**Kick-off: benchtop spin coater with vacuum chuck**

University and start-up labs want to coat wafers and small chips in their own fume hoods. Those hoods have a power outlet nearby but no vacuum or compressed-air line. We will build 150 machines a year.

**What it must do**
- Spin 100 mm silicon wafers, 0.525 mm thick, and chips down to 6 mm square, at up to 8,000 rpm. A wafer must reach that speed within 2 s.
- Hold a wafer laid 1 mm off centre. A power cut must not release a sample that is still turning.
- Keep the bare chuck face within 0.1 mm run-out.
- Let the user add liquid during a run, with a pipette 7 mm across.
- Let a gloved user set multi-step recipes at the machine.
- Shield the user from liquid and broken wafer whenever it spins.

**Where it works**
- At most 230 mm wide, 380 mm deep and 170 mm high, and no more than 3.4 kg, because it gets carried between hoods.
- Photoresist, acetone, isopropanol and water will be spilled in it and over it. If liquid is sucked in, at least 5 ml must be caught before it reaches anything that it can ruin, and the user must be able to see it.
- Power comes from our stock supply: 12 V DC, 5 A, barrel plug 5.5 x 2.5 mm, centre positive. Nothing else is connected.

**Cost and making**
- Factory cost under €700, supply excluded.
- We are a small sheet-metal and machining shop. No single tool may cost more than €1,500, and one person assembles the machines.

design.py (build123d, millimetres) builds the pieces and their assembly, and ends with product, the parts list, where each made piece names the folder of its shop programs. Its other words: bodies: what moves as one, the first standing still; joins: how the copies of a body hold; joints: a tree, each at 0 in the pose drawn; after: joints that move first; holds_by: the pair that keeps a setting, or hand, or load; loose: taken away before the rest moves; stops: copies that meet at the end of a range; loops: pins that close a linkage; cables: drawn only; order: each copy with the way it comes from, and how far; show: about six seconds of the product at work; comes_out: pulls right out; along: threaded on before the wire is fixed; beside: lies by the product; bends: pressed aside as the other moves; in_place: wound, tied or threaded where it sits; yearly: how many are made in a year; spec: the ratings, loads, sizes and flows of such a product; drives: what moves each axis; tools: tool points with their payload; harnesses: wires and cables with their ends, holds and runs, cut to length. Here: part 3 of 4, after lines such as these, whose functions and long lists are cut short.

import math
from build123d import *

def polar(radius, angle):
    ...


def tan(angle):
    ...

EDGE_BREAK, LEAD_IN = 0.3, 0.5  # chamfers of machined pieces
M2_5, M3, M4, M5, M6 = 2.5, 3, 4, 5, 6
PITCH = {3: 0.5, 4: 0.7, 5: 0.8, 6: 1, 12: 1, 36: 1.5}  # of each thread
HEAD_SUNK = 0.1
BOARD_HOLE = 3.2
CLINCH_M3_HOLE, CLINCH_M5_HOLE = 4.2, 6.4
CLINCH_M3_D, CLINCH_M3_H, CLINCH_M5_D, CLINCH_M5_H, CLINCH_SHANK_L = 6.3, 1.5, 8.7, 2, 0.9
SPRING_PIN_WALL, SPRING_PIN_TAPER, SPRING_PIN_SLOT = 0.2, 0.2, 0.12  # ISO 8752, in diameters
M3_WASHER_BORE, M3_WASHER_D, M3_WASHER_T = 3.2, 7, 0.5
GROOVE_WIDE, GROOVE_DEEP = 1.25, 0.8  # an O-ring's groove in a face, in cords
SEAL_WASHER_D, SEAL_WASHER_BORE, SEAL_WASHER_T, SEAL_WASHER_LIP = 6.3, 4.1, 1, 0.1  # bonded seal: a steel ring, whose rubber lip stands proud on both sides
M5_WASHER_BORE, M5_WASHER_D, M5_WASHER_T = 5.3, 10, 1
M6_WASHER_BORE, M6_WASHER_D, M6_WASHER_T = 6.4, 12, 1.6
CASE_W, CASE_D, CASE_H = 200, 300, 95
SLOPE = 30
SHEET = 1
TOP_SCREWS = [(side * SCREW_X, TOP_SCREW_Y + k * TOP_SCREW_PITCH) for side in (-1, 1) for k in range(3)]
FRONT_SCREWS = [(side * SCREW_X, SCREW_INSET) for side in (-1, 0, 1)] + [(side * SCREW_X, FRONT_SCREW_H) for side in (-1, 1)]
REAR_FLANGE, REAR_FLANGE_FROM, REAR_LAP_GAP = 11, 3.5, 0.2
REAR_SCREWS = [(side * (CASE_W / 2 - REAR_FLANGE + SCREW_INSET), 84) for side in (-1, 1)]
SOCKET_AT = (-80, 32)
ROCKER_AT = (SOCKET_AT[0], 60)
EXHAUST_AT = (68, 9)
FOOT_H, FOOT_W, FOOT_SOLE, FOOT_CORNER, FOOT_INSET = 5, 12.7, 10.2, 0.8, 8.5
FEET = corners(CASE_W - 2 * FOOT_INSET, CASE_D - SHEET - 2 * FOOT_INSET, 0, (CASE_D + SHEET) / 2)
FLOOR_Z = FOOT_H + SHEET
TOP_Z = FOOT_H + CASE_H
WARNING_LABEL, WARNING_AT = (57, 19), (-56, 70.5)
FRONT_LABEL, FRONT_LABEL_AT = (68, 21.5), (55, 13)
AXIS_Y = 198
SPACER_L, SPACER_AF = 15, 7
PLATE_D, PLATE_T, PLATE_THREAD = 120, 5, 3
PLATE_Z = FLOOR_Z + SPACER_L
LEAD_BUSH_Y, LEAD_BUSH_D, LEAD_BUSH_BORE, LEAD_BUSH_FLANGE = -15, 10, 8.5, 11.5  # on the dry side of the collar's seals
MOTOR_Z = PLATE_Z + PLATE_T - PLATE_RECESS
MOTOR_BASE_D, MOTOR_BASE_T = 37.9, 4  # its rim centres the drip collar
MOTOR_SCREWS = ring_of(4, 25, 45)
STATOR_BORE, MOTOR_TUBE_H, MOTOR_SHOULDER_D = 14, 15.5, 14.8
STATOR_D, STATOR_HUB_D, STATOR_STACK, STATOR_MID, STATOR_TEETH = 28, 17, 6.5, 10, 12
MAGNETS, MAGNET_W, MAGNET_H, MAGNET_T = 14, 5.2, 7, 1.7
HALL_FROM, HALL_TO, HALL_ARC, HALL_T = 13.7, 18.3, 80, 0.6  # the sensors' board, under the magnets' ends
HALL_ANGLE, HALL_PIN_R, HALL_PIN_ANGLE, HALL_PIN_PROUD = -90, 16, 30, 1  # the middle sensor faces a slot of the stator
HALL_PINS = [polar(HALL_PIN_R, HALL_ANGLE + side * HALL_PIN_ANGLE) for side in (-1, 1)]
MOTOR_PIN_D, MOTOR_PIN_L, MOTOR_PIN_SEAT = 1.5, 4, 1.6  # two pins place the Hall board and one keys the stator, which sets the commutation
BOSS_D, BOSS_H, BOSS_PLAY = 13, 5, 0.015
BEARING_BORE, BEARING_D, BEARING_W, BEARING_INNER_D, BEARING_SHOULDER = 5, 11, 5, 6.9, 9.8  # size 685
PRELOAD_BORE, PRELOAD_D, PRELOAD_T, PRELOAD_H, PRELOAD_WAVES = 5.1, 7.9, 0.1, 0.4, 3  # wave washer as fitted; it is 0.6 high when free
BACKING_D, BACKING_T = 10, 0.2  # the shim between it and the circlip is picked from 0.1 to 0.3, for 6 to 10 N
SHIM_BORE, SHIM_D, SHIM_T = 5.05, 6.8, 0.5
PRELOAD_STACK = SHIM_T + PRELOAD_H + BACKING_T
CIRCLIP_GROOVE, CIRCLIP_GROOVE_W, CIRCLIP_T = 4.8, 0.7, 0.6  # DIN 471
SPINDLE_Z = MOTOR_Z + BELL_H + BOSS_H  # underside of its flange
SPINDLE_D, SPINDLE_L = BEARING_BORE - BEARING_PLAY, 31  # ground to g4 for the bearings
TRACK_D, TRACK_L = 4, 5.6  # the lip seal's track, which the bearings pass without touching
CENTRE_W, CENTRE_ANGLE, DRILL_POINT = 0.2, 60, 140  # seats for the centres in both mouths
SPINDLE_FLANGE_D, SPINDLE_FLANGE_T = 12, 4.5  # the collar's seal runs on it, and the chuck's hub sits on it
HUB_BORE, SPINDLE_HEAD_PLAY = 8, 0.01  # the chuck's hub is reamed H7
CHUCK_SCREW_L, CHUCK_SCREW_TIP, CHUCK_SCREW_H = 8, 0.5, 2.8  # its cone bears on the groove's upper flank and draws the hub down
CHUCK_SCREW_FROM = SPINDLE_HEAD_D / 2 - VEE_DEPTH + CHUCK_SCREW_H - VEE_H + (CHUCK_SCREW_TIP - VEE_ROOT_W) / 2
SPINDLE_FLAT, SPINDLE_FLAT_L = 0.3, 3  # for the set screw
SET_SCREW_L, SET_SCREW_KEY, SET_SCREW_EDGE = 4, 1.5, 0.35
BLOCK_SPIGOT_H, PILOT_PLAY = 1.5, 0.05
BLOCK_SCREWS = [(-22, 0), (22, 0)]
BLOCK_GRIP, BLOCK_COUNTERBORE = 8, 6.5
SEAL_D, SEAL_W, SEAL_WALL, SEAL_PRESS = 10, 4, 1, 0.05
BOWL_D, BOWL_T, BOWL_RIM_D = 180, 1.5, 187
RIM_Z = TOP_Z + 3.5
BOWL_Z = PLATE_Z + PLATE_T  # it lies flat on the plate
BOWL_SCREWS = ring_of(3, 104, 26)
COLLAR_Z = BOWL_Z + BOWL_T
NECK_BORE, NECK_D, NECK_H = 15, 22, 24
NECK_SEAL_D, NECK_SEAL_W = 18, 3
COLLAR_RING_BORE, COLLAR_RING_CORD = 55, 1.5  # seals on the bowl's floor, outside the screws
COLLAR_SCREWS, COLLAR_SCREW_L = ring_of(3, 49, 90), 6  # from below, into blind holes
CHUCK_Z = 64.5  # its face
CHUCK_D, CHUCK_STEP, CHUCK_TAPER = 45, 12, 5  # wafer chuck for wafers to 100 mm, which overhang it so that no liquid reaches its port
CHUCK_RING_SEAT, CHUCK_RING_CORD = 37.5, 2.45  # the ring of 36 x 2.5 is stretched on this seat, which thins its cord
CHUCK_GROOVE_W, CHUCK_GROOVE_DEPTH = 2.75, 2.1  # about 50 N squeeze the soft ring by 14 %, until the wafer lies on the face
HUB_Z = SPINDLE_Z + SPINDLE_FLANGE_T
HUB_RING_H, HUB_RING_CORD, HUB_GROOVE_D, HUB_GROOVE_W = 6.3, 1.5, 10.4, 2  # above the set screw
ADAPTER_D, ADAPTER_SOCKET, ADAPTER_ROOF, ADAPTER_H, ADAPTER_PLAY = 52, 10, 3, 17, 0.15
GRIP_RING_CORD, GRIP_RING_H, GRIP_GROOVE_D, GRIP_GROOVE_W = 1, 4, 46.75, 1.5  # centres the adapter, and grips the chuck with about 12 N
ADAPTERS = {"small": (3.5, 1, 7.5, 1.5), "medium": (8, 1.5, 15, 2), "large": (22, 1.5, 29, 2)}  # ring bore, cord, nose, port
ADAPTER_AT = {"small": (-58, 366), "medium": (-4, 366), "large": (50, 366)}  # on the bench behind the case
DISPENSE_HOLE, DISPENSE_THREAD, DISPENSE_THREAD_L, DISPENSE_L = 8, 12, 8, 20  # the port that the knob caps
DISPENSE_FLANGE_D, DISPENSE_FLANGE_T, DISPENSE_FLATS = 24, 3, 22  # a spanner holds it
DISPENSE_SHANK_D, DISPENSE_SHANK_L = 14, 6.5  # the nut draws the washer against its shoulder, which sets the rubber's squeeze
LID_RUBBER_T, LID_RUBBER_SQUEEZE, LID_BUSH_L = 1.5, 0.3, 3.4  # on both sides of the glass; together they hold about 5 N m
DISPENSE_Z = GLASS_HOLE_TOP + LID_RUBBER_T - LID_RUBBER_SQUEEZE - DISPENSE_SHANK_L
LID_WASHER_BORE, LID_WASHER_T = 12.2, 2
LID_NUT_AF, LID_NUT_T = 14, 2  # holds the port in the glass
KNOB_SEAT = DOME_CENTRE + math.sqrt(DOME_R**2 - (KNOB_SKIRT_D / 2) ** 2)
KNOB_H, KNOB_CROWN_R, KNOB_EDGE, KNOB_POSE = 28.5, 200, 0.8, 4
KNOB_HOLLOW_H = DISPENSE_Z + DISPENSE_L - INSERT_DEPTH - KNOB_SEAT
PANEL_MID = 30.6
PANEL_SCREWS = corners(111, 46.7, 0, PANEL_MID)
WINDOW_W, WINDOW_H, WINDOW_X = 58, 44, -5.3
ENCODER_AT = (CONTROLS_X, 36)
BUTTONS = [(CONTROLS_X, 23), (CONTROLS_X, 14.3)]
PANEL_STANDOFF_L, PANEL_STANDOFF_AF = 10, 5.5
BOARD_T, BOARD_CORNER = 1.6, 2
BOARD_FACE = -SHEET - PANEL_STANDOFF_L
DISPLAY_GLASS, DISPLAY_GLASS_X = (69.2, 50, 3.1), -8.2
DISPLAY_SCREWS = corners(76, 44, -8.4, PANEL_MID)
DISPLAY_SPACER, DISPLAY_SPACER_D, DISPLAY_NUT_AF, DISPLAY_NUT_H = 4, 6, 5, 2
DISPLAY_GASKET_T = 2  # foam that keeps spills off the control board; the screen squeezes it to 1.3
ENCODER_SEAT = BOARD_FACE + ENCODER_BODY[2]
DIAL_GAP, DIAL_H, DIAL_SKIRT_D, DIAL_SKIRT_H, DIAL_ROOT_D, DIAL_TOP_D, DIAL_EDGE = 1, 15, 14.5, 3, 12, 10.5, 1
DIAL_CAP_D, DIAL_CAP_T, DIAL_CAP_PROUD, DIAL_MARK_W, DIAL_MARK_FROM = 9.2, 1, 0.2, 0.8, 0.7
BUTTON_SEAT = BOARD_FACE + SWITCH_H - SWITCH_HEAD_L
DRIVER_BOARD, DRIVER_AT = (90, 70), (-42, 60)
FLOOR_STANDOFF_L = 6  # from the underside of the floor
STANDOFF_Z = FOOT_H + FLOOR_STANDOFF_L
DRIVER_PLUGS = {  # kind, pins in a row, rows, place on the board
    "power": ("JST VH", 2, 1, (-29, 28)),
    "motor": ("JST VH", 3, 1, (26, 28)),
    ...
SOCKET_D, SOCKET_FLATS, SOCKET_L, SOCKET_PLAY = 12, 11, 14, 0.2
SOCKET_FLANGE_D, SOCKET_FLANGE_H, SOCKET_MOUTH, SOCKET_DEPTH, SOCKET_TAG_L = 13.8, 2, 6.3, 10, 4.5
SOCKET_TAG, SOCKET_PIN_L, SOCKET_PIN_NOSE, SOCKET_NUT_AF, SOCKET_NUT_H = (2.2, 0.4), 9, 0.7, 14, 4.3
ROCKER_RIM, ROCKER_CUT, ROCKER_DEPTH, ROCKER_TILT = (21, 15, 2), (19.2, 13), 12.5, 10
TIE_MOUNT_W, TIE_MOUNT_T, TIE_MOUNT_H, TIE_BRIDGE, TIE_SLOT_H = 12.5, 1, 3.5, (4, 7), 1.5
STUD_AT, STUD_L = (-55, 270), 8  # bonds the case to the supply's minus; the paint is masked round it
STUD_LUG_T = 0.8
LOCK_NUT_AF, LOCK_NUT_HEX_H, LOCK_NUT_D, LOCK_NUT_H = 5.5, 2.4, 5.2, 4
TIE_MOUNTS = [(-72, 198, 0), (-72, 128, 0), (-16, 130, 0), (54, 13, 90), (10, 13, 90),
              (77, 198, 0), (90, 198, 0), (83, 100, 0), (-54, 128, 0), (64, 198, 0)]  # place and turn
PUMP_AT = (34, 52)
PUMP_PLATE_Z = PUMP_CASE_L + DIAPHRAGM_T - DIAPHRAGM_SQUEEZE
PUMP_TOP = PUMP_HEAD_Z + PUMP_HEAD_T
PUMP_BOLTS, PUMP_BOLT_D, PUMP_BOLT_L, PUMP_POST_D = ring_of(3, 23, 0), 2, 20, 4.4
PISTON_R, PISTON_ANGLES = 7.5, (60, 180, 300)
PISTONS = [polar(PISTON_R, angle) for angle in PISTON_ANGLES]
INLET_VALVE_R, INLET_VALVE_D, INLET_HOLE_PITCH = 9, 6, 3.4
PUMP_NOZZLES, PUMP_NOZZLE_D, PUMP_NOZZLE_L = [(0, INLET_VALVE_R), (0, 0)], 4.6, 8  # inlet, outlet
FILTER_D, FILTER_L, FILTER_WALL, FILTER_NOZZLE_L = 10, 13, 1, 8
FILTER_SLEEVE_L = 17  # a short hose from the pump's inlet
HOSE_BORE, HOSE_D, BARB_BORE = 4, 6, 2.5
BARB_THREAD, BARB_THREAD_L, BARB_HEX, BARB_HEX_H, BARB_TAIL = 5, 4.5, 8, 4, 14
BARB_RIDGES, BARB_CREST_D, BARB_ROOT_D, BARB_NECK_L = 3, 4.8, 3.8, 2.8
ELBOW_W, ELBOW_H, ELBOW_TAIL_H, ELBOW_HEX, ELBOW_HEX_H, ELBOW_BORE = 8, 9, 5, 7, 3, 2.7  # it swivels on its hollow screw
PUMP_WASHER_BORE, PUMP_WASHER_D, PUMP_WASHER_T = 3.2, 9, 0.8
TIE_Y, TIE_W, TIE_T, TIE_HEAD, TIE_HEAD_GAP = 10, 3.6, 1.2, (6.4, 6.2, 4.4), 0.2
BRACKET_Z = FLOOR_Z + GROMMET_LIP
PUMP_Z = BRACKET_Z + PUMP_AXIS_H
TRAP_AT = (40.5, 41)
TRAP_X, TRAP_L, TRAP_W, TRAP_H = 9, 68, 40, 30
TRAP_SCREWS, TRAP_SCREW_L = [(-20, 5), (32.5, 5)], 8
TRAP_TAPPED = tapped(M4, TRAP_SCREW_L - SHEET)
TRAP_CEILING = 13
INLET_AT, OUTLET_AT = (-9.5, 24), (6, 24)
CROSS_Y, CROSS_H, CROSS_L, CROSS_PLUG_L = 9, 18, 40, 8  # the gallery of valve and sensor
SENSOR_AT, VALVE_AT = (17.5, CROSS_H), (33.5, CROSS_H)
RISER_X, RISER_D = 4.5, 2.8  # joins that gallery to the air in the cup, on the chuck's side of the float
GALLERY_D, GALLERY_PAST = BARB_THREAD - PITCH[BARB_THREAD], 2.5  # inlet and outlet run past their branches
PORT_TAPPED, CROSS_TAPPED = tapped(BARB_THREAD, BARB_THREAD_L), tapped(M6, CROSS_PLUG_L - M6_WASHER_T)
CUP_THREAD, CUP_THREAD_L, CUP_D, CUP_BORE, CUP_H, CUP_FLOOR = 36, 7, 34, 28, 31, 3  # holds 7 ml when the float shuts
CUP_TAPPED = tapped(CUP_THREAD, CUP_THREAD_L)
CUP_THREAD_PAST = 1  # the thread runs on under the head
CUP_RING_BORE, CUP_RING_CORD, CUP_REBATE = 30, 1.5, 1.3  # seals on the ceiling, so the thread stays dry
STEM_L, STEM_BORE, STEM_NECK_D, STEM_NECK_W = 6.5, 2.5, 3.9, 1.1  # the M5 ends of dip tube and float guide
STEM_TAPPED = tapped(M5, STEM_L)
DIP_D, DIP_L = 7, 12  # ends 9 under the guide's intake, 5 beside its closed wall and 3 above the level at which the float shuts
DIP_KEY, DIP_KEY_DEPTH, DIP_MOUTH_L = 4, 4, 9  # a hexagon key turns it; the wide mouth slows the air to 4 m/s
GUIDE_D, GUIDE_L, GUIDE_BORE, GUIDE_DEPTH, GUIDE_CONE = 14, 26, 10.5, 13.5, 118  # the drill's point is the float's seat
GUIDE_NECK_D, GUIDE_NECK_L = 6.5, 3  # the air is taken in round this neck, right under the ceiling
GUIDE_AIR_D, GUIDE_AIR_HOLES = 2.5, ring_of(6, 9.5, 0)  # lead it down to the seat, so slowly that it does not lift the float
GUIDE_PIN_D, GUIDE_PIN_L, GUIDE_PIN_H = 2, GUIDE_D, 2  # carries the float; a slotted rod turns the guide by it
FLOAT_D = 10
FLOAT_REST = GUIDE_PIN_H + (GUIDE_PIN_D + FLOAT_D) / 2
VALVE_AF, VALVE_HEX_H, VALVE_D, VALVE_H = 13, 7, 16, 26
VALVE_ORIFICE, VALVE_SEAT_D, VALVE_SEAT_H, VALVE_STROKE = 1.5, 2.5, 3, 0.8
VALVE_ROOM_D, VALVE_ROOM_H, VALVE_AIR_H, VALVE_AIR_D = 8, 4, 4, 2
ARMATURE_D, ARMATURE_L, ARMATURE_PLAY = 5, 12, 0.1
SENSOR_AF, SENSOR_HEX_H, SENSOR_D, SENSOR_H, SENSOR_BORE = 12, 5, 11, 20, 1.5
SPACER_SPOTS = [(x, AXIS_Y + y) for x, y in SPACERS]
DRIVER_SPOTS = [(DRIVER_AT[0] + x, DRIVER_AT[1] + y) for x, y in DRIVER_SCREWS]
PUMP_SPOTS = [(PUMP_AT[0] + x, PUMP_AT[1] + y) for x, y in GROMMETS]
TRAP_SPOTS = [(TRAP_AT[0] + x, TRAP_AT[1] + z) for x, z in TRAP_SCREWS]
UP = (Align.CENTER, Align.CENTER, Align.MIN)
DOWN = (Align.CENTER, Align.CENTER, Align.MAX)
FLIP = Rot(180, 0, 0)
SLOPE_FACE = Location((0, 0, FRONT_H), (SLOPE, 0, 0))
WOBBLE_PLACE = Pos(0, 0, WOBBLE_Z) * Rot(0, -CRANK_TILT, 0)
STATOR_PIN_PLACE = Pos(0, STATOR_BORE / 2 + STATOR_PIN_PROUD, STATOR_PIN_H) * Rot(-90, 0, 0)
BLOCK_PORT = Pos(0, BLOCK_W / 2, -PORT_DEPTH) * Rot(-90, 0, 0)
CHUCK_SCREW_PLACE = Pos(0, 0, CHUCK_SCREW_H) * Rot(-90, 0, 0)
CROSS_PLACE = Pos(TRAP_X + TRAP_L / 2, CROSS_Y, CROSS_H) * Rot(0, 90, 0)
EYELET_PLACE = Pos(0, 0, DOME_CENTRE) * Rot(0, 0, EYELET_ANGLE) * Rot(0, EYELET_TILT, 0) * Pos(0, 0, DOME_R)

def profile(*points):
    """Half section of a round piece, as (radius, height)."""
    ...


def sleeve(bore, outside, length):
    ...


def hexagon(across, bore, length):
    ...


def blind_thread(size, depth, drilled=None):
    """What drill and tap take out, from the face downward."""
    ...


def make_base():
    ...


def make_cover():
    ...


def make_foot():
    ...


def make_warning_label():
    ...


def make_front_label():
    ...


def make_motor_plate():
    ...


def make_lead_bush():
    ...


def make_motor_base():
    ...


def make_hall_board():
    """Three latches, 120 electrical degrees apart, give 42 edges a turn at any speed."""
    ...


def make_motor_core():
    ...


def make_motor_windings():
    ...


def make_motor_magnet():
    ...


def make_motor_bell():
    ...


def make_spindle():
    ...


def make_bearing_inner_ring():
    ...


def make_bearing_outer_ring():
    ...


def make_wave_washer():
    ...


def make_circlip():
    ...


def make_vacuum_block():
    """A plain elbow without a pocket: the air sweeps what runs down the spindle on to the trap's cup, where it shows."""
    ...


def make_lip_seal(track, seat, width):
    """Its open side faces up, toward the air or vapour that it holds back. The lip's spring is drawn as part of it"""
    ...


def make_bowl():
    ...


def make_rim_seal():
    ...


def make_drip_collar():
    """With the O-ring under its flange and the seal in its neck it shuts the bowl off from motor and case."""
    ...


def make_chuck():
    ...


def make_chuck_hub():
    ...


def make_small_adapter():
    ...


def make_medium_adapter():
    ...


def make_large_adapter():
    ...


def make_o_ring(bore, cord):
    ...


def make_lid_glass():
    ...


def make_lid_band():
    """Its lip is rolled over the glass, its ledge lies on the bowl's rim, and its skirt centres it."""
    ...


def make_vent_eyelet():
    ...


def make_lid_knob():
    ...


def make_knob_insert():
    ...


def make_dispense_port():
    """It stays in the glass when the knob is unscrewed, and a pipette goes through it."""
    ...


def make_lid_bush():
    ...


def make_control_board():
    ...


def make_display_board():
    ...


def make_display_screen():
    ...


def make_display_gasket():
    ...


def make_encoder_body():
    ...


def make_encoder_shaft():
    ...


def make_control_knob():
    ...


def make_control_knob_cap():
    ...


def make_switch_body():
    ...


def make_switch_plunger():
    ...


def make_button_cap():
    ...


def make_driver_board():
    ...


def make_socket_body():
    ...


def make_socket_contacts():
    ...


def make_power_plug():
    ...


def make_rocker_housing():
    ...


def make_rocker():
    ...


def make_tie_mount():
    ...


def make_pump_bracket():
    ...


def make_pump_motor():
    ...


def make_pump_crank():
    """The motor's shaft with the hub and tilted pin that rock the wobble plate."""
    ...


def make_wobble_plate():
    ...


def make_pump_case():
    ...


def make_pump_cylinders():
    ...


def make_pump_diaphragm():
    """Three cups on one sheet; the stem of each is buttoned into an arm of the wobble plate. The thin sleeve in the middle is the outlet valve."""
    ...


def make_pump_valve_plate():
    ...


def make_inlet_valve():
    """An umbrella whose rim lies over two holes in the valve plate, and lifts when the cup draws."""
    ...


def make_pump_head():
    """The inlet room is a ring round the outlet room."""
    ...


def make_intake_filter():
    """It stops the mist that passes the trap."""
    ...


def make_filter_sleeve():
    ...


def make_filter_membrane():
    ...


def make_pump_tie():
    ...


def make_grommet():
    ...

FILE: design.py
def hose_tail():
    pitch = (BARB_TAIL - BARB_NECK_L) / BARB_RIDGES
    with BuildPart() as tail:
        Cylinder(HOSE_BORE / 2, BARB_NECK_L, align=UP)
        with Locations([(0, 0, BARB_NECK_L + k * pitch) for k in range(BARB_RIDGES)]):
            Cone(BARB_CREST_D / 2, BARB_ROOT_D / 2, pitch, align=UP)
    return tail.part


def make_hose_barb():
    with BuildPart() as barb:
        add(hexagon(BARB_HEX, BARB_BORE, BARB_HEX_H))
        Cylinder(BARB_THREAD / 2, BARB_THREAD_L, align=DOWN)
        add(Pos(0, 0, BARB_HEX_H) * hose_tail())
        Hole(BARB_BORE / 2)
    return barb.part


def make_hose_elbow():
    with BuildPart() as elbow:
        Box(ELBOW_W, ELBOW_W, ELBOW_H, align=UP)  # body and hollow screw as one
        chamfer(elbow.edges().filter_by(Axis.Z), LEAD_IN)
        Cylinder(BARB_THREAD / 2, BARB_THREAD_L, align=DOWN)
        with BuildSketch(Plane.XY.offset(ELBOW_H)):
            RegularPolygon(ELBOW_HEX / 2, 6, major_radius=False, rotation=15)
        extrude(amount=ELBOW_HEX_H)
        with Locations(Pos(0, 0, ELBOW_TAIL_H) * Rot(90, 0, 0)):
            add(Pos(0, 0, ELBOW_W / 2) * hose_tail())
            Cylinder(BARB_BORE / 2, ELBOW_W + BARB_TAIL, align=UP, mode=Mode.SUBTRACT)
        Hole(ELBOW_BORE / 2, ELBOW_TAIL_H + ELBOW_BORE / 2)
    return elbow.part


# ======== Liquid trap
def trap_face(x, height):
    """A place on the head's face toward the case."""
    return Pos(x, -TRAP_W / 2, height) * Rot(90, 0, 0)


def make_trap_head():
    """Air from the chuck falls through the dip tube into the cup, and rises past the float to the pump."""
    with BuildPart() as head:
        with Locations((TRAP_X, 0)):
            Box(TRAP_L, TRAP_W, TRAP_H, align=UP)
        # from below: the cup's thread, and in its ceiling the threads of dip tube and float guide, and the riser
        add(FLIP * blind_thread(CUP_THREAD, CUP_TAPPED, TRAP_CEILING), mode=Mode.SUBTRACT)
        for x, height in (INLET_AT, OUTLET_AT):
            add(Pos(x, 0, TRAP_CEILING) * FLIP * blind_thread(M5, STEM_TAPPED, height - TRAP_CEILING), mode=Mode.SUBTRACT)
        with Locations((RISER_X, CROSS_Y)):
            Hole(RISER_D / 2, CROSS_H)
        # from the end: the cross gallery
        add(CROSS_PLACE * blind_thread(M6, CROSS_TAPPED, CROSS_L), mode=Mode.SUBTRACT)
        # from the case: inlet and outlet, sensor and valve, and the screws
        for spots, drilled in (((INLET_AT, OUTLET_AT), GALLERY_PAST), ((SENSOR_AT, VALVE_AT), CROSS_Y)):
            with Locations([trap_face(*at) for at in spots]):
                add(blind_thread(BARB_THREAD, PORT_TAPPED, TRAP_W / 2 + drilled), mode=Mode.SUBTRACT)
        with Locations([trap_face(*at) for at in TRAP_SCREWS]):
            add(blind_thread(M4, TRAP_TAPPED), mode=Mode.SUBTRACT)
    return head.part


def make_trap_cup():
    wall, crest, lip, ledge, bottom = CUP_D / 2, CUP_THREAD / 2, CUP_RING_BORE / 2, TRAP_CEILING - CUP_REBATE, TRAP_CEILING - CUP_H
    section = profile(
        (0, bottom), (wall, bottom), (wall, wall - crest - CUP_THREAD_PAST), (crest, -CUP_THREAD_PAST), (crest, CUP_THREAD_L - crest + wall),
        (wall, CUP_THREAD_L), (wall, ledge), (lip, ledge), (lip, TRAP_CEILING), (0, TRAP_CEILING))
    with BuildPart() as cup:
        revolve(section, Axis.Z)
        chamfer(cup.edges().group_by(Axis.Z)[0], LEAD_IN)
        with Locations((0, 0, TRAP_CEILING)):
            Hole(CUP_BORE / 2, CUP_H - CUP_FLOOR)
    return cup.part


def stem(shoulder):
    """The outline of a threaded end, from its shoulder round to its bore."""
    neck, top = STEM_NECK_D / 2, shoulder + STEM_L
    return [(neck, shoulder), (neck, shoulder + STEM_NECK_W), (M5 / 2, shoulder + STEM_NECK_W), (M5 / 2, top - LEAD_IN), (M5 / 2 - LEAD_IN, top), (STEM_BORE / 2, top)]


def make_dip_tube():
    bore, mouth = STEM_BORE / 2, DIP_KEY / 2
    section = profile((mouth, 0), (DIP_D / 2, 0), (DIP_D / 2, DIP_L), *stem(DIP_L), (bore, DIP_MOUTH_L + (mouth - bore) / tan(DRILL_POINT / 2)), (mouth, DIP_MOUTH_L))
    with BuildPart() as tube:
        revolve(section, Axis.Z)
        extrude(key_socket(DIP_KEY, 0), amount=DIP_KEY_DEPTH, mode=Mode.SUBTRACT)
    return tube.part


def make_float_guide():
    bore, outlet, neck, shoulder = GUIDE_BORE / 2, STEM_BORE / 2, GUIDE_NECK_D / 2, GUIDE_L - GUIDE_NECK_L
    section = profile(
        (bore, 0), (GUIDE_D / 2, 0), (GUIDE_D / 2, shoulder), (neck, shoulder), (neck, GUIDE_L), *stem(GUIDE_L),
        (outlet, GUIDE_DEPTH + (bore - outlet) / tan(GUIDE_CONE / 2)), (bore, GUIDE_DEPTH))
    with BuildPart() as guide:
        revolve(section, Axis.Z)
        with Locations(Pos(0, 0, GUIDE_PIN_H) * Rot(90, 0, 0)):
            Hole(GUIDE_PIN_D / 2)
        with BuildSketch(Plane.XY.offset(shoulder)), Locations(GUIDE_AIR_HOLES):
            Circle(GUIDE_AIR_D / 2)
        extrude(amount=GUIDE_DEPTH - shoulder, mode=Mode.SUBTRACT)
    return guide.part


def make_float_ball():
    with BuildPart() as ball:
        Sphere(FLOAT_D / 2)
    return ball.part


def make_vent_valve():
    with BuildPart() as valve:
        add(hexagon(VALVE_AF, VALVE_ORIFICE, VALVE_HEX_H))
        Cylinder(BARB_THREAD / 2, BARB_THREAD_L, align=DOWN)
        with Locations((0, 0, VALVE_HEX_H)):
            Cylinder(VALVE_D / 2, VALVE_H - VALVE_HEX_H, align=UP)  # the coil
        chamfer(valve.edges().group_by(Axis.Z)[-1], LEAD_IN)
        with Locations((0, 0, VALVE_AIR_H)):
            Cylinder(VALVE_ROOM_D / 2, VALVE_ROOM_H, mode=Mode.SUBTRACT)
            Cylinder(VALVE_AIR_D / 2, 2 * VALVE_AF, rotation=(0, 90, 0), mode=Mode.SUBTRACT)
        with Locations((0, 0, VALVE_SEAT_H)):
            Cylinder((ARMATURE_D + ARMATURE_PLAY) / 2, ARMATURE_L + VALVE_STROKE, align=UP, mode=Mode.SUBTRACT)
        Cylinder(VALVE_SEAT_D / 2, VALVE_SEAT_H, align=UP)
        Hole(VALVE_ORIFICE / 2, BARB_THREAD_L)
    return valve.part


def make_valve_armature():
    with BuildPart() as armature:
        Cylinder(ARMATURE_D / 2, ARMATURE_L, align=UP)
    return armature.part


def make_vacuum_sensor():
    with BuildPart() as sensor:
        add(hexagon(SENSOR_AF, SENSOR_BORE, SENSOR_HEX_H))
        Cylinder(BARB_THREAD / 2, BARB_THREAD_L, align=DOWN)
        Cylinder(SENSOR_D / 2, SENSOR_H, align=UP)
        chamfer(sensor.edges().group_by(Axis.Z)[-1], LEAD_IN)
        Hole(SENSOR_BORE / 2, BARB_THREAD_L)
    return sensor.part


# ======== Fasteners
BUTTON_HEADS = {2.5: (4.7, 1.4, 1.5), 3: (5.7, 1.65, 2), 4: (7.6, 2.2, 2.5), 6: (10.5, 3.3, 4)}  # ISO 7380: head, height, key
SUNK_HEADS = {3: (6.72, 2), 4: (8.96, 2.5)}  # ISO 10642: head, key
CAP_HEADS = {2: (3.8, 1.5), 3: (5.5, 2.5)}  # ISO 4762: head, key


def key_socket(across, top):
    with BuildSketch(Plane.XY.offset(top)) as socket:
        RegularPolygon(across / 2, 6, major_radius=False)
    return socket.sketch


def make_button_screw(thread, length):
    head, height, key = BUTTON_HEADS[thread]
    with BuildPart() as screw:
        with BuildSketch(Plane.XZ):
            with BuildLine():
                edge = Polyline((0.6 * key, height), (0, height), (0, -length), (thread / 2, -length), (thread / 2, 0), (head / 2, 0), (head / 2, 0.15 * height))
                RadiusArc(edge @ 0, edge @ 1, 0.55 * head)
            make_face()
        revolve(axis=Axis.Z)
        extrude(key_socket(key, height), amount=-0.65 * height, mode=Mode.SUBTRACT)
    return screw.part


def make_sunk_screw(thread, length):
    head, key = SUNK_HEADS[thread]
    with BuildPart() as screw:
        revolve(profile((0, -length), (thread / 2, -length), (thread / 2, (thread - head) / 2), (head / 2, 0), (0, 0)), Axis.Z)
        extrude(key_socket(key, 0), amount=-0.6 * key, mode=Mode.SUBTRACT)
    return screw.part


def make_cap_screw(thread, length):
    head, key = CAP_HEADS[thread]
    with BuildPart() as screw:
        Cylinder(thread / 2, length, align=DOWN)
        Cylinder(head / 2, thread, align=UP)
        extrude(key_socket(key, thread), amount=-0.6 * key, mode=Mode.SUBTRACT)
    return screw.part


def make_set_screw(length, point):
    with BuildPart() as screw:
        Cylinder(M3 / 2, length, align=DOWN)
        chamfer(screw.edges().group_by(Axis.Z)[0], point)
        extrude(key_socket(SET_SCREW_KEY, 0), amount=-SET_SCREW_KEY, mode=Mode.SUBTRACT)
    return screw.part


def make_lid_nut():
    r, c = DISPENSE_THREAD / 2, 0.2 * PITCH[DISPENSE_THREAD]  # thread drawn at its major diameter, with a small lead-in
    rise = 0.052 * LID_NUT_AF  # the corners are turned off at 30 degrees on the outer face
    with BuildPart() as nut:
        with BuildSketch(Plane.XZ):
            with BuildLine():
                Polyline((r + c, 0), (0.58 * LID_NUT_AF, 0), (0.58 * LID_NUT_AF, LID_NUT_T - rise), (0.49 * LID_NUT_AF, LID_NUT_T), (r + c, LID_NUT_T), (r, LID_NUT_T - c), (r, c), close=True)
            make_face()
        revolve(axis=Axis.Z)
        with BuildSketch():
            RegularPolygon(LID_NUT_AF / 2, 6, major_radius=False)
        extrude(amount=LID_NUT_T, mode=Mode.INTERSECT)
    return nut.part


def make_lock_nut():
    with BuildPart() as nut:
        add(hexagon(LOCK_NUT_AF, M3, LOCK_NUT_HEX_H))
        Cylinder(LOCK_NUT_D / 2, LOCK_NUT_H, align=UP)
        chamfer(nut.edges().group_by(Axis.Z)[-1], EDGE_BREAK)
        Hole(M3 / 2)
    return nut.part


def make_clinch_nut(thread, shank, body, height):
    with BuildPart() as nut:
        Cylinder(body / 2, height, align=UP)
        Cylinder(shank / 2, CLINCH_SHANK_L, align=DOWN)
        Hole(thread / 2)
    return nut.part


def make_spring_pin(diameter, length):
    wall = SPRING_PIN_WALL * diameter
    with BuildPart() as pin:
        Cylinder(diameter / 2, length, align=DOWN)
        chamfer(pin.edges().filter_by(GeomType.CIRCLE), SPRING_PIN_TAPER * diameter, wall / 2)
        Hole(diameter / 2 - wall)
        with Locations((0, -diameter / 2)):
            Box(SPRING_PIN_SLOT * diameter, diameter, length, align=DOWN, mode=Mode.SUBTRACT)
    return pin.part


def make_pin(diameter, length):
    with BuildPart() as pin:
        Cylinder(diameter / 2, length, align=UP)
        chamfer(pin.edges().group_by(Axis.Z)[-1], diameter / 10)
    return pin.part


# ======== Places
def on_axis(z, x=0, y=0):
    return Pos(x, AXIS_Y + y, z)


def on_slope(x, up, out=0):
    return Pos(0, 0, FOOT_H) * SLOPE_FACE * Pos(x, up, out)


def on_front(x, height, out=0):
    return Pos(x, -out, FOOT_H + height) * Rot(90, 0, 0)


def on_rear(x, height, out=0):
    return Pos(x, CASE_D + out, FOOT_H + height) * Rot(0, 0, 180) * Rot(90, 0, 0)


def adapter_ring(size):
    bore, cord = ADAPTERS[size][:2]
    return Pos(*ADAPTER_AT[size], ADAPTER_H + (0.5 - GROOVE_DEEP) * cord) * make_o_ring(bore, cord)


MOTOR_PIN_PLACES = [*(Pos(x, y, MOTOR_BASE_T + HALL_PIN_PROUD) for x, y in HALL_PINS), STATOR_PIN_PLACE]
PUMP_PLACE = Pos(*PUMP_AT, PUMP_Z) * Rot(-90, 0, 0)
PUMP_INLET = PUMP_PLACE * Pos(*PUMP_NOZZLES[0], PUMP_TOP)
FILTER_PLACE = PUMP_INLET * Pos(0, 0, FILTER_SLEEVE_L + FILTER_L / 2)
TRAP_PLACE = Pos(TRAP_AT[0], CASE_D + TRAP_W / 2, FOOT_H + TRAP_AT[1])
GUIDE_PLACE = TRAP_PLACE * Pos(OUTLET_AT[0], 0, TRAP_CEILING - GUIDE_L)
TRAP_PORTS = [TRAP_PLACE * trap_face(*at) for at in (INLET_AT, OUTLET_AT, VALVE_AT, SENSOR_AT)]
PORT_PLACE = on_axis(PLATE_Z) * BLOCK_PORT
ON_WASHER = Pos(0, 0, M5_WASHER_T)
BARB_PLACES = [PORT_PLACE * ON_WASHER, on_rear(*EXHAUST_AT, -SHEET - CLINCH_M5_H) * FLIP]
*ELBOW_PLACES, VALVE_PLACE, SENSOR_PLACE = (port * ON_WASHER for port in TRAP_PORTS)
ROCKER_PLACE = on_rear(*ROCKER_AT) * Rot(0, 0, 90)
DISPENSE_PLACE = on_axis(RIM_Z + DISPENSE_Z)

if __name__ == "__main__":
    case_screw, short_screw = make_button_screw(M3, 6), make_button_screw(M3, 5)
    bowl_screw, collar_screw = make_button_screw(M3, 8), make_button_screw(M3, COLLAR_SCREW_L)
    floor_screw, trap_screw, display_screw = make_button_screw(M4, 8), make_button_screw(M4, TRAP_SCREW_L), make_button_screw(M2_5, 10)
    motor_screw, plate_screw, block_screw = make_sunk_screw(M3, 8), make_sunk_screw(M4, 10), make_cap_screw(M3, 12)
    clinch_nut = make_clinch_nut(M3, CLINCH_M3_HOLE, CLINCH_M3_D, CLINCH_M3_H)
    floor_standoff = sleeve(M3, CLINCH_M3_HOLE, FLOOR_STANDOFF_L)
    spacer, panel_standoff = hexagon(SPACER_AF, M4, SPACER_L), hexagon(PANEL_STANDOFF_AF, M3, PANEL_STANDOFF_L)
    display_spacer, display_nut = sleeve(BOARD_HOLE, DISPLAY_SPACER_D, DISPLAY_SPACER), hexagon(DISPLAY_NUT_AF, M2_5, DISPLAY_NUT_H)
    sealing_washer, washer_lip = sleeve(SEAL_WASHER_BORE, SEAL_WASHER_D, SEAL_WASHER_T), sleeve(M3, SEAL_WASHER_BORE, SEAL_WASHER_T + 2 * SEAL_WASHER_LIP)
    pump_washer, shim = sleeve(PUMP_WASHER_BORE, PUMP_WASHER_D, PUMP_WASHER_T), sleeve(SHIM_BORE, SHIM_D, SHIM_T)
    elbow, grip_ring, motor_pin = make_hose_elbow(), make_o_ring(CHUCK_D, GRIP_RING_CORD), make_spring_pin(MOTOR_PIN_D, MOTOR_PIN_L)
    m3_washer, m5_washer = sleeve(M3_WASHER_BORE, M3_WASHER_D, M3_WASHER_T), sleeve(M5_WASHER_BORE, M5_WASHER_D, M5_WASHER_T)
    inner_ring, outer_ring = make_bearing_inner_ring(), make_bearing_outer_ring()
    magnet, inlet_valve, pump_bolt = make_motor_magnet(), make_inlet_valve(), make_cap_screw(PUMP_BOLT_D, PUMP_BOLT_L)
    foot, tie_mount, grommet, pump_tie, barb = make_foot(), make_tie_mount(), make_grommet(), make_pump_tie(), make_hose_barb()
    switch_body, switch_plunger, button_cap = make_switch_body(), make_switch_plunger(), make_button_cap()
    bowl_seats = [on_axis(BOWL_Z + BOWL_T, x, y) for x, y in BOWL_SCREWS]

    assembly = Compound(children=[
        Pos(0, 0, FOOT_H) * make_base(),  # Base-1
        Pos(0, 0, FOOT_H) * make_cover(),  # Cover-1
        *[Pos(x, y) * foot for x, y in FEET],  # Foot
        *[Pos(x, y, TOP_Z - 2 * SHEET) * FLIP * clinch_nut for x, y in TOP_SCREWS],  # Clinch nut
        *[on_front(x, z, -2 * SHEET) * FLIP * clinch_nut for x, z in FRONT_SCREWS],  # Clinch nut
        *[on_rear(x, z, -2 * SHEET - REAR_LAP_GAP) * FLIP * clinch_nut for x, z in REAR_SCREWS],  # Clinch nut
        *[Pos(x, y, TOP_Z) * case_screw for x, y in TOP_SCREWS],  # Case screw
        *[on_front(x, z) * case_screw for x, z in FRONT_SCREWS],  # Case screw
        *[on_rear(x, z) * case_screw for x, z in REAR_SCREWS],  # Case screw
        Pos(*WARNING_AT, TOP_Z) * make_warning_label(),  # Warning label-1
        on_front(*FRONT_LABEL_AT) * make_front_label(),  # Front label-1

        *[Pos(x, y, FLOOR_Z) * spacer for x, y in SPACER_SPOTS],  # Plate spacer
        *[Pos(x, y, FOOT_H) * FLIP * floor_screw for x, y in SPACER_SPOTS],  # Floor screw
        *[Pos(x, y, PLATE_Z + PLATE_T - HEAD_SUNK) * plate_screw for x, y in SPACER_SPOTS],  # Plate screw
        on_axis(PLATE_Z) * make_motor_plate(),  # Motor plate-1
        on_axis(PLATE_Z, 0, LEAD_BUSH_Y) * make_lead_bush(),  # Lead bush-1
        on_axis(MOTOR_Z) * make_motor_base(),  # Motor base-1
        on_axis(MOTOR_Z + STATOR_MID) * make_motor_core(),  # Motor core-1
        on_axis(MOTOR_Z + STATOR_MID) * make_motor_windings(),  # Motor windings-1

        on_axis(MOTOR_Z + MOTOR_BASE_T) * Rot(0, 0, HALL_ANGLE - HALL_ARC / 2) * make_hall_board(),  # Hall board-1
        *[on_axis(MOTOR_Z) * place * motor_pin for place in MOTOR_PIN_PLACES],  # Motor pin
        on_axis(MOTOR_Z) * make_motor_bell(),  # Motor bell-1
        *[on_axis(MOTOR_Z + STATOR_MID) * Rot(0, 0, 360 * k / MAGNETS) * magnet for k in range(MAGNETS)],  # Motor magnet
        *[on_axis(PLATE_Z + HEAD_SUNK, x, y) * FLIP * motor_screw for x, y in MOTOR_SCREWS],  # Motor screw
        *[on_axis(MOTOR_Z + z) * outer_ring for z in (0, MOTOR_TUBE_H - BEARING_W)],  # Bearing outer ring
        *[on_axis(MOTOR_Z + z) * inner_ring for z in (0, MOTOR_TUBE_H - BEARING_W)],  # Bearing inner ring
        on_axis(MOTOR_Z - SHIM_T - PRELOAD_H) * make_wave_washer(),  # Wave washer-1
        on_axis(MOTOR_Z - PRELOAD_STACK) * sleeve(SHIM_BORE, BACKING_D, BACKING_T),  # Backing shim-1
        on_axis(SPINDLE_Z) * make_spindle(),  # Spindle-1
        on_axis(SPINDLE_Z - BOSS_H / 2, SPINDLE_D / 2 - SPINDLE_FLAT + SET_SCREW_L) * Rot(0, 90, 0) * make_set_screw(SET_SCREW_L, SET_SCREW_EDGE),  # Set screw-1
        *[on_axis(MOTOR_Z + z) * shim for z in (-SHIM_T, MOTOR_TUBE_H)],  # Shim
        on_axis(MOTOR_Z - PRELOAD_STACK - CIRCLIP_T) * make_circlip(),  # Circlip-1
        on_axis(PLATE_Z) * make_vacuum_block(),  # Vacuum block-1
        on_axis(PLATE_Z + BLOCK_SPIGOT_H - SEAL_W) * make_lip_seal(TRACK_D, SEAL_D, SEAL_W),  # Lip seal-1
        *[on_axis(PLATE_Z - BLOCK_GRIP, x, y) * FLIP * block_screw for x, y in BLOCK_SCREWS],  # Block screw
        *[port * m5_washer for port in (PORT_PLACE, *TRAP_PORTS)],  # Barb washer
        *[place * barb for place in BARB_PLACES],  # Hose barb

        on_axis(BOWL_Z) * make_bowl(),  # Bowl-1
        on_axis(TOP_Z) * make_rim_seal(),  # Rim seal-1
        on_axis(COLLAR_Z + GROOVE_DEEP * COLLAR_RING_CORD / 2) * make_o_ring(COLLAR_RING_BORE, COLLAR_RING_CORD),  # Collar O-ring-1
        on_axis(COLLAR_Z) * make_drip_collar(),  # Drip collar-1
        on_axis(COLLAR_Z + NECK_H - NECK_SEAL_W) * make_lip_seal(SPINDLE_FLANGE_D, NECK_SEAL_D, NECK_SEAL_W),  # Collar seal-1
        *[seat * sealing_washer for seat in bowl_seats],  # Sealing washer
        *[seat * Pos(0, 0, -SEAL_WASHER_LIP) * washer_lip for seat in bowl_seats],  # Washer lip
        *[seat * Pos(0, 0, SEAL_WASHER_T) * bowl_screw for seat in bowl_seats],  # Bowl screw
        *[on_axis(BOWL_Z, x, y) * FLIP * collar_screw for x, y in COLLAR_SCREWS],  # Collar screw

        on_axis(CHUCK_Z) * make_chuck(),  # Chuck-1
        on_axis(CHUCK_Z - CHUCK_GROOVE_DEPTH + CHUCK_RING_CORD / 2) * make_o_ring(CHUCK_RING_SEAT, CHUCK_RING_CORD),  # Chuck O-ring-1
        on_axis(HUB_Z) * make_chuck_hub(),  # Chuck hub-1
        on_axis(HUB_Z + HUB_RING_H) * make_o_ring(HUB_BORE, HUB_RING_CORD),  # Hub O-ring-1
        on_axis(HUB_Z) * CHUCK_SCREW_PLACE * Pos(0, 0, CHUCK_SCREW_FROM + CHUCK_SCREW_L) * make_set_screw(CHUCK_SCREW_L, (M3 - CHUCK_SCREW_TIP) / 2),  # Chuck screw-1
        Pos(*ADAPTER_AT["small"]) * make_small_adapter(),  # Small adapter-1
        Pos(*ADAPTER_AT["medium"]) * make_medium_adapter(),  # Medium adapter-1
        Pos(*ADAPTER_AT["large"]) * make_large_adapter(),  # Large adapter-1
        adapter_ring("small"),  # Small O-ring-1
        adapter_ring("medium"),  # Medium O-ring-1
        adapter_ring("large"),  # Large O-ring-1
        *[Pos(x, y, GRIP_RING_H) * grip_ring for x, y in ADAPTER_AT.values()],  # Grip O-ring

        on_axis(RIM_Z) * make_lid_glass(),  # Lid glass-1
        on_axis(RIM_Z) * make_lid_band(),  # Lid band-1
        on_axis(RIM_Z) * EYELET_PLACE * make_vent_eyelet(),  # Vent eyelet-1
        on_axis(RIM_Z + KNOB_SEAT) * Rot(0, 0, KNOB_POSE) * make_lid_knob(),  # Lid knob-1
        on_axis(RIM_Z + KNOB_SEAT + KNOB_HOLLOW_H) * make_knob_insert(),  # Knob insert-1
        DISPENSE_PLACE * make_lid_bush(),  # Lid bush-1
        DISPENSE_PLACE * make_dispense_port(),  # Dispense port-1
        DISPENSE_PLACE * Pos(0, 0, DISPENSE_SHANK_L - LID_RUBBER_T) * sleeve(DISPENSE_SHANK_D, DISPENSE_FLANGE_D, LID_RUBBER_T),  # Lid gasket-1
        DISPENSE_PLACE * Pos(0, 0, DISPENSE_SHANK_L) * sleeve(LID_WASHER_BORE, DISPENSE_FLANGE_D, LID_WASHER_T),  # Lid washer-1
        DISPENSE_PLACE * Pos(0, 0, DISPENSE_SHANK_L + LID_WASHER_T) * make_lid_nut(),  # Lid nut-1

        *[on_slope(x, up, BOARD_FACE) * panel_standoff for x, up in PANEL_SCREWS],  # Panel standoff
        *[on_slope(x, up) * short_screw for x, up in PANEL_SCREWS],  # Panel screw
        *[on_slope(x, up, BOARD_FACE - BOARD_T) * FLIP * short_screw for x, up in PANEL_SCREWS],  # Board screw
        on_slope(0, PANEL_MID, BOARD_FACE - BOARD_T) * make_control_board(),  # Control board-1
        on_slope(0, PANEL_MID, BOARD_FACE + DISPLAY_SPACER) * make_display_board(),  # Display board-1
        on_slope(DISPLAY_GLASS_X, PANEL_MID, BOARD_FACE + DISPLAY_SPACER + BOARD_T) * make_display_screen(),  # Display screen-1
        on_slope(WINDOW_X, PANEL_MID, -SHEET - DISPLAY_GASKET_T) * make_display_gasket(),  # Display gasket-1
        *[on_slope(x, up, BOARD_FACE) * display_spacer for x, up in DISPLAY_SCREWS],  # Display spacer
        *[on_slope(x, up, BOARD_FACE + DISPLAY_SPACER + BOARD_T) * display_screw for x, up in DISPLAY_SCREWS],  # Display screw
        *[on_slope(x, up, BOARD_FACE - BOARD_T) * FLIP * display_nut for x, up in DISPLAY_SCREWS],  # Display nut
        on_slope(*ENCODER_AT, ENCODER_SEAT) * make_encoder_body(),  # Encoder body-1
        on_slope(*ENCODER_AT, ENCODER_SEAT) * make_encoder_shaft(),  # Encoder shaft-1
        on_slope(*ENCODER_AT, DIAL_GAP) * make_control_knob(),  # Control knob-1
        on_slope(*ENCODER_AT, DIAL_GAP + DIAL_H - DIAL_CAP_T) * make_control_knob_cap(),  # Control knob cap-1
        *[on_slope(x, up, BOARD_FACE) * switch_body for x, up in BUTTONS],  # Switch body
        *[on_slope(x, up, BOARD_FACE) * switch_plunger for x, up in BUTTONS],  # Switch plunger
        *[on_slope(x, up, BUTTON_SEAT) * button_cap for x, up in BUTTONS],  # Button cap

        *[Pos(x, y, FOOT_H) * floor_standoff for x, y in DRIVER_SPOTS + PUMP_SPOTS],  # Floor standoff
        Pos(*DRIVER_AT, STANDOFF_Z) * make_driver_board(),  # Driver board-1
        *[Pos(x, y, STANDOFF_Z + BOARD_T) * short_screw for x, y in DRIVER_SPOTS],  # Board screw
        on_rear(*SOCKET_AT) * make_socket_body(),  # Socket body-1
        on_rear(*SOCKET_AT) * make_socket_contacts(),  # Socket contacts-1
        on_rear(*SOCKET_AT, -SHEET) * FLIP * hexagon(SOCKET_NUT_AF, SOCKET_D, SOCKET_NUT_H),  # Socket nut-1
        on_rear(*SOCKET_AT, SOCKET_FLANGE_H) * make_power_plug(),  # Power plug-1
        ROCKER_PLACE * make_rocker_housing(),  # Rocker housing-1
        ROCKER_PLACE * Pos(0, 0, ROCKER_RIM[2] / 2) * Rot(0, ROCKER_TILT, 0) * make_rocker(),  # Rocker-1
        *[Pos(x, y, FLOOR_Z) * Rot(0, 0, turn) * tie_mount for x, y, turn in TIE_MOUNTS],  # Tie mount
        Pos(*STUD_AT, FOOT_H) * make_pin(M3, STUD_L),  # Bonding stud-1
        Pos(*STUD_AT, FLOOR_Z + STUD_LUG_T) * m3_washer,  # Stud washer-1
        Pos(*STUD_AT, FLOOR_Z + STUD_LUG_T + M3_WASHER_T) * make_lock_nut(),  # Stud nut-1

        Pos(*PUMP_AT, BRACKET_Z) * make_pump_bracket(),  # Pump bracket-1
        *[Pos(x, y, FLOOR_Z) * grommet for x, y in PUMP_SPOTS],  # Grommet
        *[Pos(x, y, STANDOFF_Z) * pump_washer for x, y in PUMP_SPOTS],  # Pump washer
        *[Pos(x, y, STANDOFF_Z + PUMP_WASHER_T) * short_screw for x, y in PUMP_SPOTS],  # Pump screw
        PUMP_PLACE * make_pump_motor(),  # Pump motor-1
        PUMP_PLACE * make_pump_crank(),  # Pump crank-1
        PUMP_PLACE * make_pump_case(),  # Pump case-1
        PUMP_PLACE * WOBBLE_PLACE * make_wobble_plate(),  # Wobble plate-1
        PUMP_PLACE * make_pump_cylinders(),  # Pump cylinders-1
        PUMP_PLACE * make_pump_diaphragm(),  # Pump diaphragm-1
        PUMP_PLACE * make_pump_valve_plate(),  # Pump valve plate-1
        *[PUMP_PLACE * Pos(*polar(INLET_VALVE_R, angle), PUMP_PLATE_Z) * FLIP * inlet_valve for angle in PISTON_ANGLES],  # Inlet valve
        PUMP_PLACE * make_pump_head(),  # Pump head-1
        *[PUMP_PLACE * Pos(x, y, PUMP_TOP) * pump_bolt for x, y in PUMP_BOLTS],  # Pump bolt
        PUMP_INLET * make_filter_sleeve(),  # Filter sleeve-1
        FILTER_PLACE * make_intake_filter(),  # Intake filter-1
        FILTER_PLACE * Pos(0, 0, FILTER_WALL - FILTER_L / 2) * make_filter_membrane(),  # Filter membrane-1
        *[Pos(*PUMP_AT, PUMP_Z) * Pos(0, y) * pump_tie for y in (-TIE_Y, TIE_Y)],  # Pump tie
        on_rear(*EXHAUST_AT, -SHEET) * FLIP * make_clinch_nut(M5, CLINCH_M5_HOLE, CLINCH_M5_D, CLINCH_M5_H),  # Exhaust nut-1

        TRAP_PLACE * make_trap_head(),  # Trap head-1
        *[on_rear(x, z, -SHEET) * FLIP * trap_screw for x, z in TRAP_SPOTS],  # Trap screw
        *[place * elbow for place in ELBOW_PLACES],  # Hose elbow
        TRAP_PLACE * CROSS_PLACE * sleeve(M6_WASHER_BORE, M6_WASHER_D, M6_WASHER_T),  # Gallery washer-1
        TRAP_PLACE * CROSS_PLACE * Pos(0, 0, M6_WASHER_T) * make_button_screw(M6, CROSS_PLUG_L),  # Gallery screw-1
        TRAP_PLACE * make_trap_cup(),  # Trap cup-1
        TRAP_PLACE * Pos(0, 0, TRAP_CEILING - CUP_REBATE / 2) * make_o_ring(CUP_RING_BORE, CUP_RING_CORD),  # Cup O-ring-1
        TRAP_PLACE * Pos(INLET_AT[0], 0, TRAP_CEILING - DIP_L) * make_dip_tube(),  # Dip tube-1
        GUIDE_PLACE * make_float_guide(),  # Float guide-1
        GUIDE_PLACE * Pos(0, 0, FLOAT_REST) * make_float_ball(),  # Float ball-1
        GUIDE_PLACE * Pos(0, -GUIDE_PIN_L / 2, GUIDE_PIN_H) * Rot(90, 0, 0) * make_spring_pin(GUIDE_PIN_D, GUIDE_PIN_L),  # Float pin-1
        VALVE_PLACE * make_vent_valve(),  # Vent valve-1
        VALVE_PLACE * Pos(0, 0, VALVE_SEAT_H) * make_valve_armature(),  # Valve armature-1
        SENSOR_PLACE * make_vacuum_sensor(),  # Vacuum sensor-1
    ])


# ======== Product
def spot(place, x=0, y=0, z=0):
    return list((place * Pos(x, y, z)).position)


def copies(name, last, first=1):
    return [f"{name}-{k}" for k in range(first, last + 1)]


def put(names, way, travel):
    return {"put": [names] if isinstance(names, str) else names, "from": way, "travel": travel}


def made(name, material, finish, **more):
    return {name: {"folder": name.lower().replace(" ", "_"), "material": material, "finish": finish, **more}}


def bought(what, material, finish, grams, **more):
    return {"bought": what, "material": material, "finish": finish, "grams": grams, **more}


def thread(d, start, end, male=False):
    return {"male": male, "d": d, "pitch": PITCH[d], "from": list(start), "to": list(end)}


def thread_into(place, d, depth):
    return thread(d, spot(place), spot(place, z=-depth))


def stem_thread(shoulder):
    return thread(M5, (0, 0, shoulder + STEM_L), (0, 0, shoulder + STEM_NECK_W), male=True)


def board_plug(name, board="Driver board-1", plugs=DRIVER_PLUGS):
    return {"board": board, "ref": f"J{list(plugs).index(name) + 1}"}


def terminals(copy, kind, out, pins):
    middle = [sum(values) / len(pins) for values in zip(*pins)]
    return {"on": copy, "by": kind, "at": middle, "out": out, "pins": {str(k): pin for k, pin in enumerate(pins, 1)}}


def leads(copy, at, pitch=2):
    return {"on": copy, "by": "lead", "at": at, "out": BELOW, "row": RIGHT, "pitch": pitch}


def tied(number, bundle):
    x, y, turn = TIE_MOUNTS[number - 1]
    return {"tie": f"Tie mount-{number}", "at": [x, y, FLOOR_Z + TIE_MOUNT_H + bundle / 2], "along": spot(Rot(0, 0, turn), y=1)}


def hose(name, start, end, way, holds=None):
    return {"name": name, "after": "Pump screw-4", "ends": {"a": start, "b": end}, "holds": holds or {}, "runs": [["a", *way, "b"]],
            "cables": [{"kind": "white silicone hose 6x4", "d": HOSE_D, "from": "a", "to": "b"}]}


def fitting(copy, at, out):
    return {"on": copy, "by": "fitting", "at": at, "out": out}


ABOVE, BELOW, BEFORE, BEHIND, LEFT, RIGHT = [0, 0, 1], [0, 0, -1], [0, -1, 0], [0, 1, 0], [-1, 0, 0], [1, 0, 0]
OUTSIDE, INSIDE = [0, *polar(1, SLOPE + 90)], [0, *polar(1, SLOPE - 90)]  # square to the slope
TOP_RPM, PUMP_RPM = 10000, 5000
LID_LIFT, CHUCK_LIFT, KNOB_TURNS, CUP_TURNS, CHUCK_SCREW_TURNS = 80, 15, 9, 5, 2
ADAPTER_COPIES = [f"{size.title()} adapter-1" for size in ADAPTERS]
ADAPTER_RINGS = [f"{size.title()} O-ring-1" for size in ADAPTERS]
GRIP_RINGS = copies("Grip O-ring", len(ADAPTERS))
BELL_COPIES = ["Motor bell-1", *copies("Motor magnet", MAGNETS)]
STUD_THREAD = thread(BARB_THREAD, (0, 0, 0), (0, 0, -BARB_THREAD_L), male=True)
BARB_ROOTS = [spot(place, z=BARB_HEX_H) for place in BARB_PLACES]
ELBOW_ROOTS = [spot(place, 0, -ELBOW_W / 2, ELBOW_TAIL_H) for place in ELBOW_PLACES]
PUMP_OUTLET = spot(PUMP_PLACE, *PUMP_NOZZLES[1], PUMP_TOP)
PUMP_COPIES = ["Pump motor-1", "Pump crank-1", "Pump case-1", "Wobble plate-1", "Pump cylinders-1", "Pump diaphragm-1", "Pump valve plate-1",
               *copies("Inlet valve", len(PISTONS)), "Pump head-1", *copies("Pump bolt", len(PUMP_BOLTS))]
WOBBLE = PUMP_PLACE * WOBBLE_PLACE
LINK_WIRES = [("+5V", "red", 0.2), ("GND", "black", 0.2), ("SPEED", "white", 0.01), ("TACHO", "yellow", 0.01), ("BRAKE", "green", 0.01), ("VACUUM", "blue", 0.01)]
HALL_WIRES = [("+5V", "red", 0.02), ("GND", "black", 0.02), ("HALL_U", "yellow", 0.01), ("HALL_V", "green", 0.01), ("HALL_W", "blue", 0.01)]
TRAP_WIRES = [("SUCTION", "sensor.2", "black", 0.01), ("GND", "sensor.3", "blue", 0.02), ("TRAP_12V", "sensor.1", "brown", 0.02),
              ("TRAP_12V", "valve.1", "red", 0.1), ("VENT", "valve.2", "white", 0.1)]
MOTOR = "frameless brushless outrunner motor 2806.5, 1100 KV, 12 V 50 W: wound stator with keyway, 14 magnets and Hall board"
LID = "pan lid 18 cm, tempered glass 4 mm, with stainless band and vent eyelet, centre hole 16"  # its maker drills it before tempering
BONDED_SEAL = "bonded seal washer M3, 6.3 x 1, stainless ring with an EPDM lip"
PUMP = "diaphragm vacuum pump with DC motor 12 V 6 W, 3 l/min, 55 kPa"
FILTER = "in-line air filter 10 x 13 with a water-repellent PTFE membrane, two barbs for hose 4 mm"
VALVE = "miniature solenoid valve 2/2, closed at rest by its spring, M5 stud, orifice 1.5, 12 V 1 W, with leads"

DISPLAY = "TFT display module 2.8 inch, 320 x 240, SPI, 5 V 0.5 W"
ENCODER = "rotary encoder 11 mm, 20 detents, 20 pulses, shaft 15, push switch"
DIAL = "control knob with cap for shaft 6 mm D, 14.5 x 15, both nylon"
SWITCH = "tactile switch 6 x 6 x 7.3, through-hole, square head, 1.6 N"
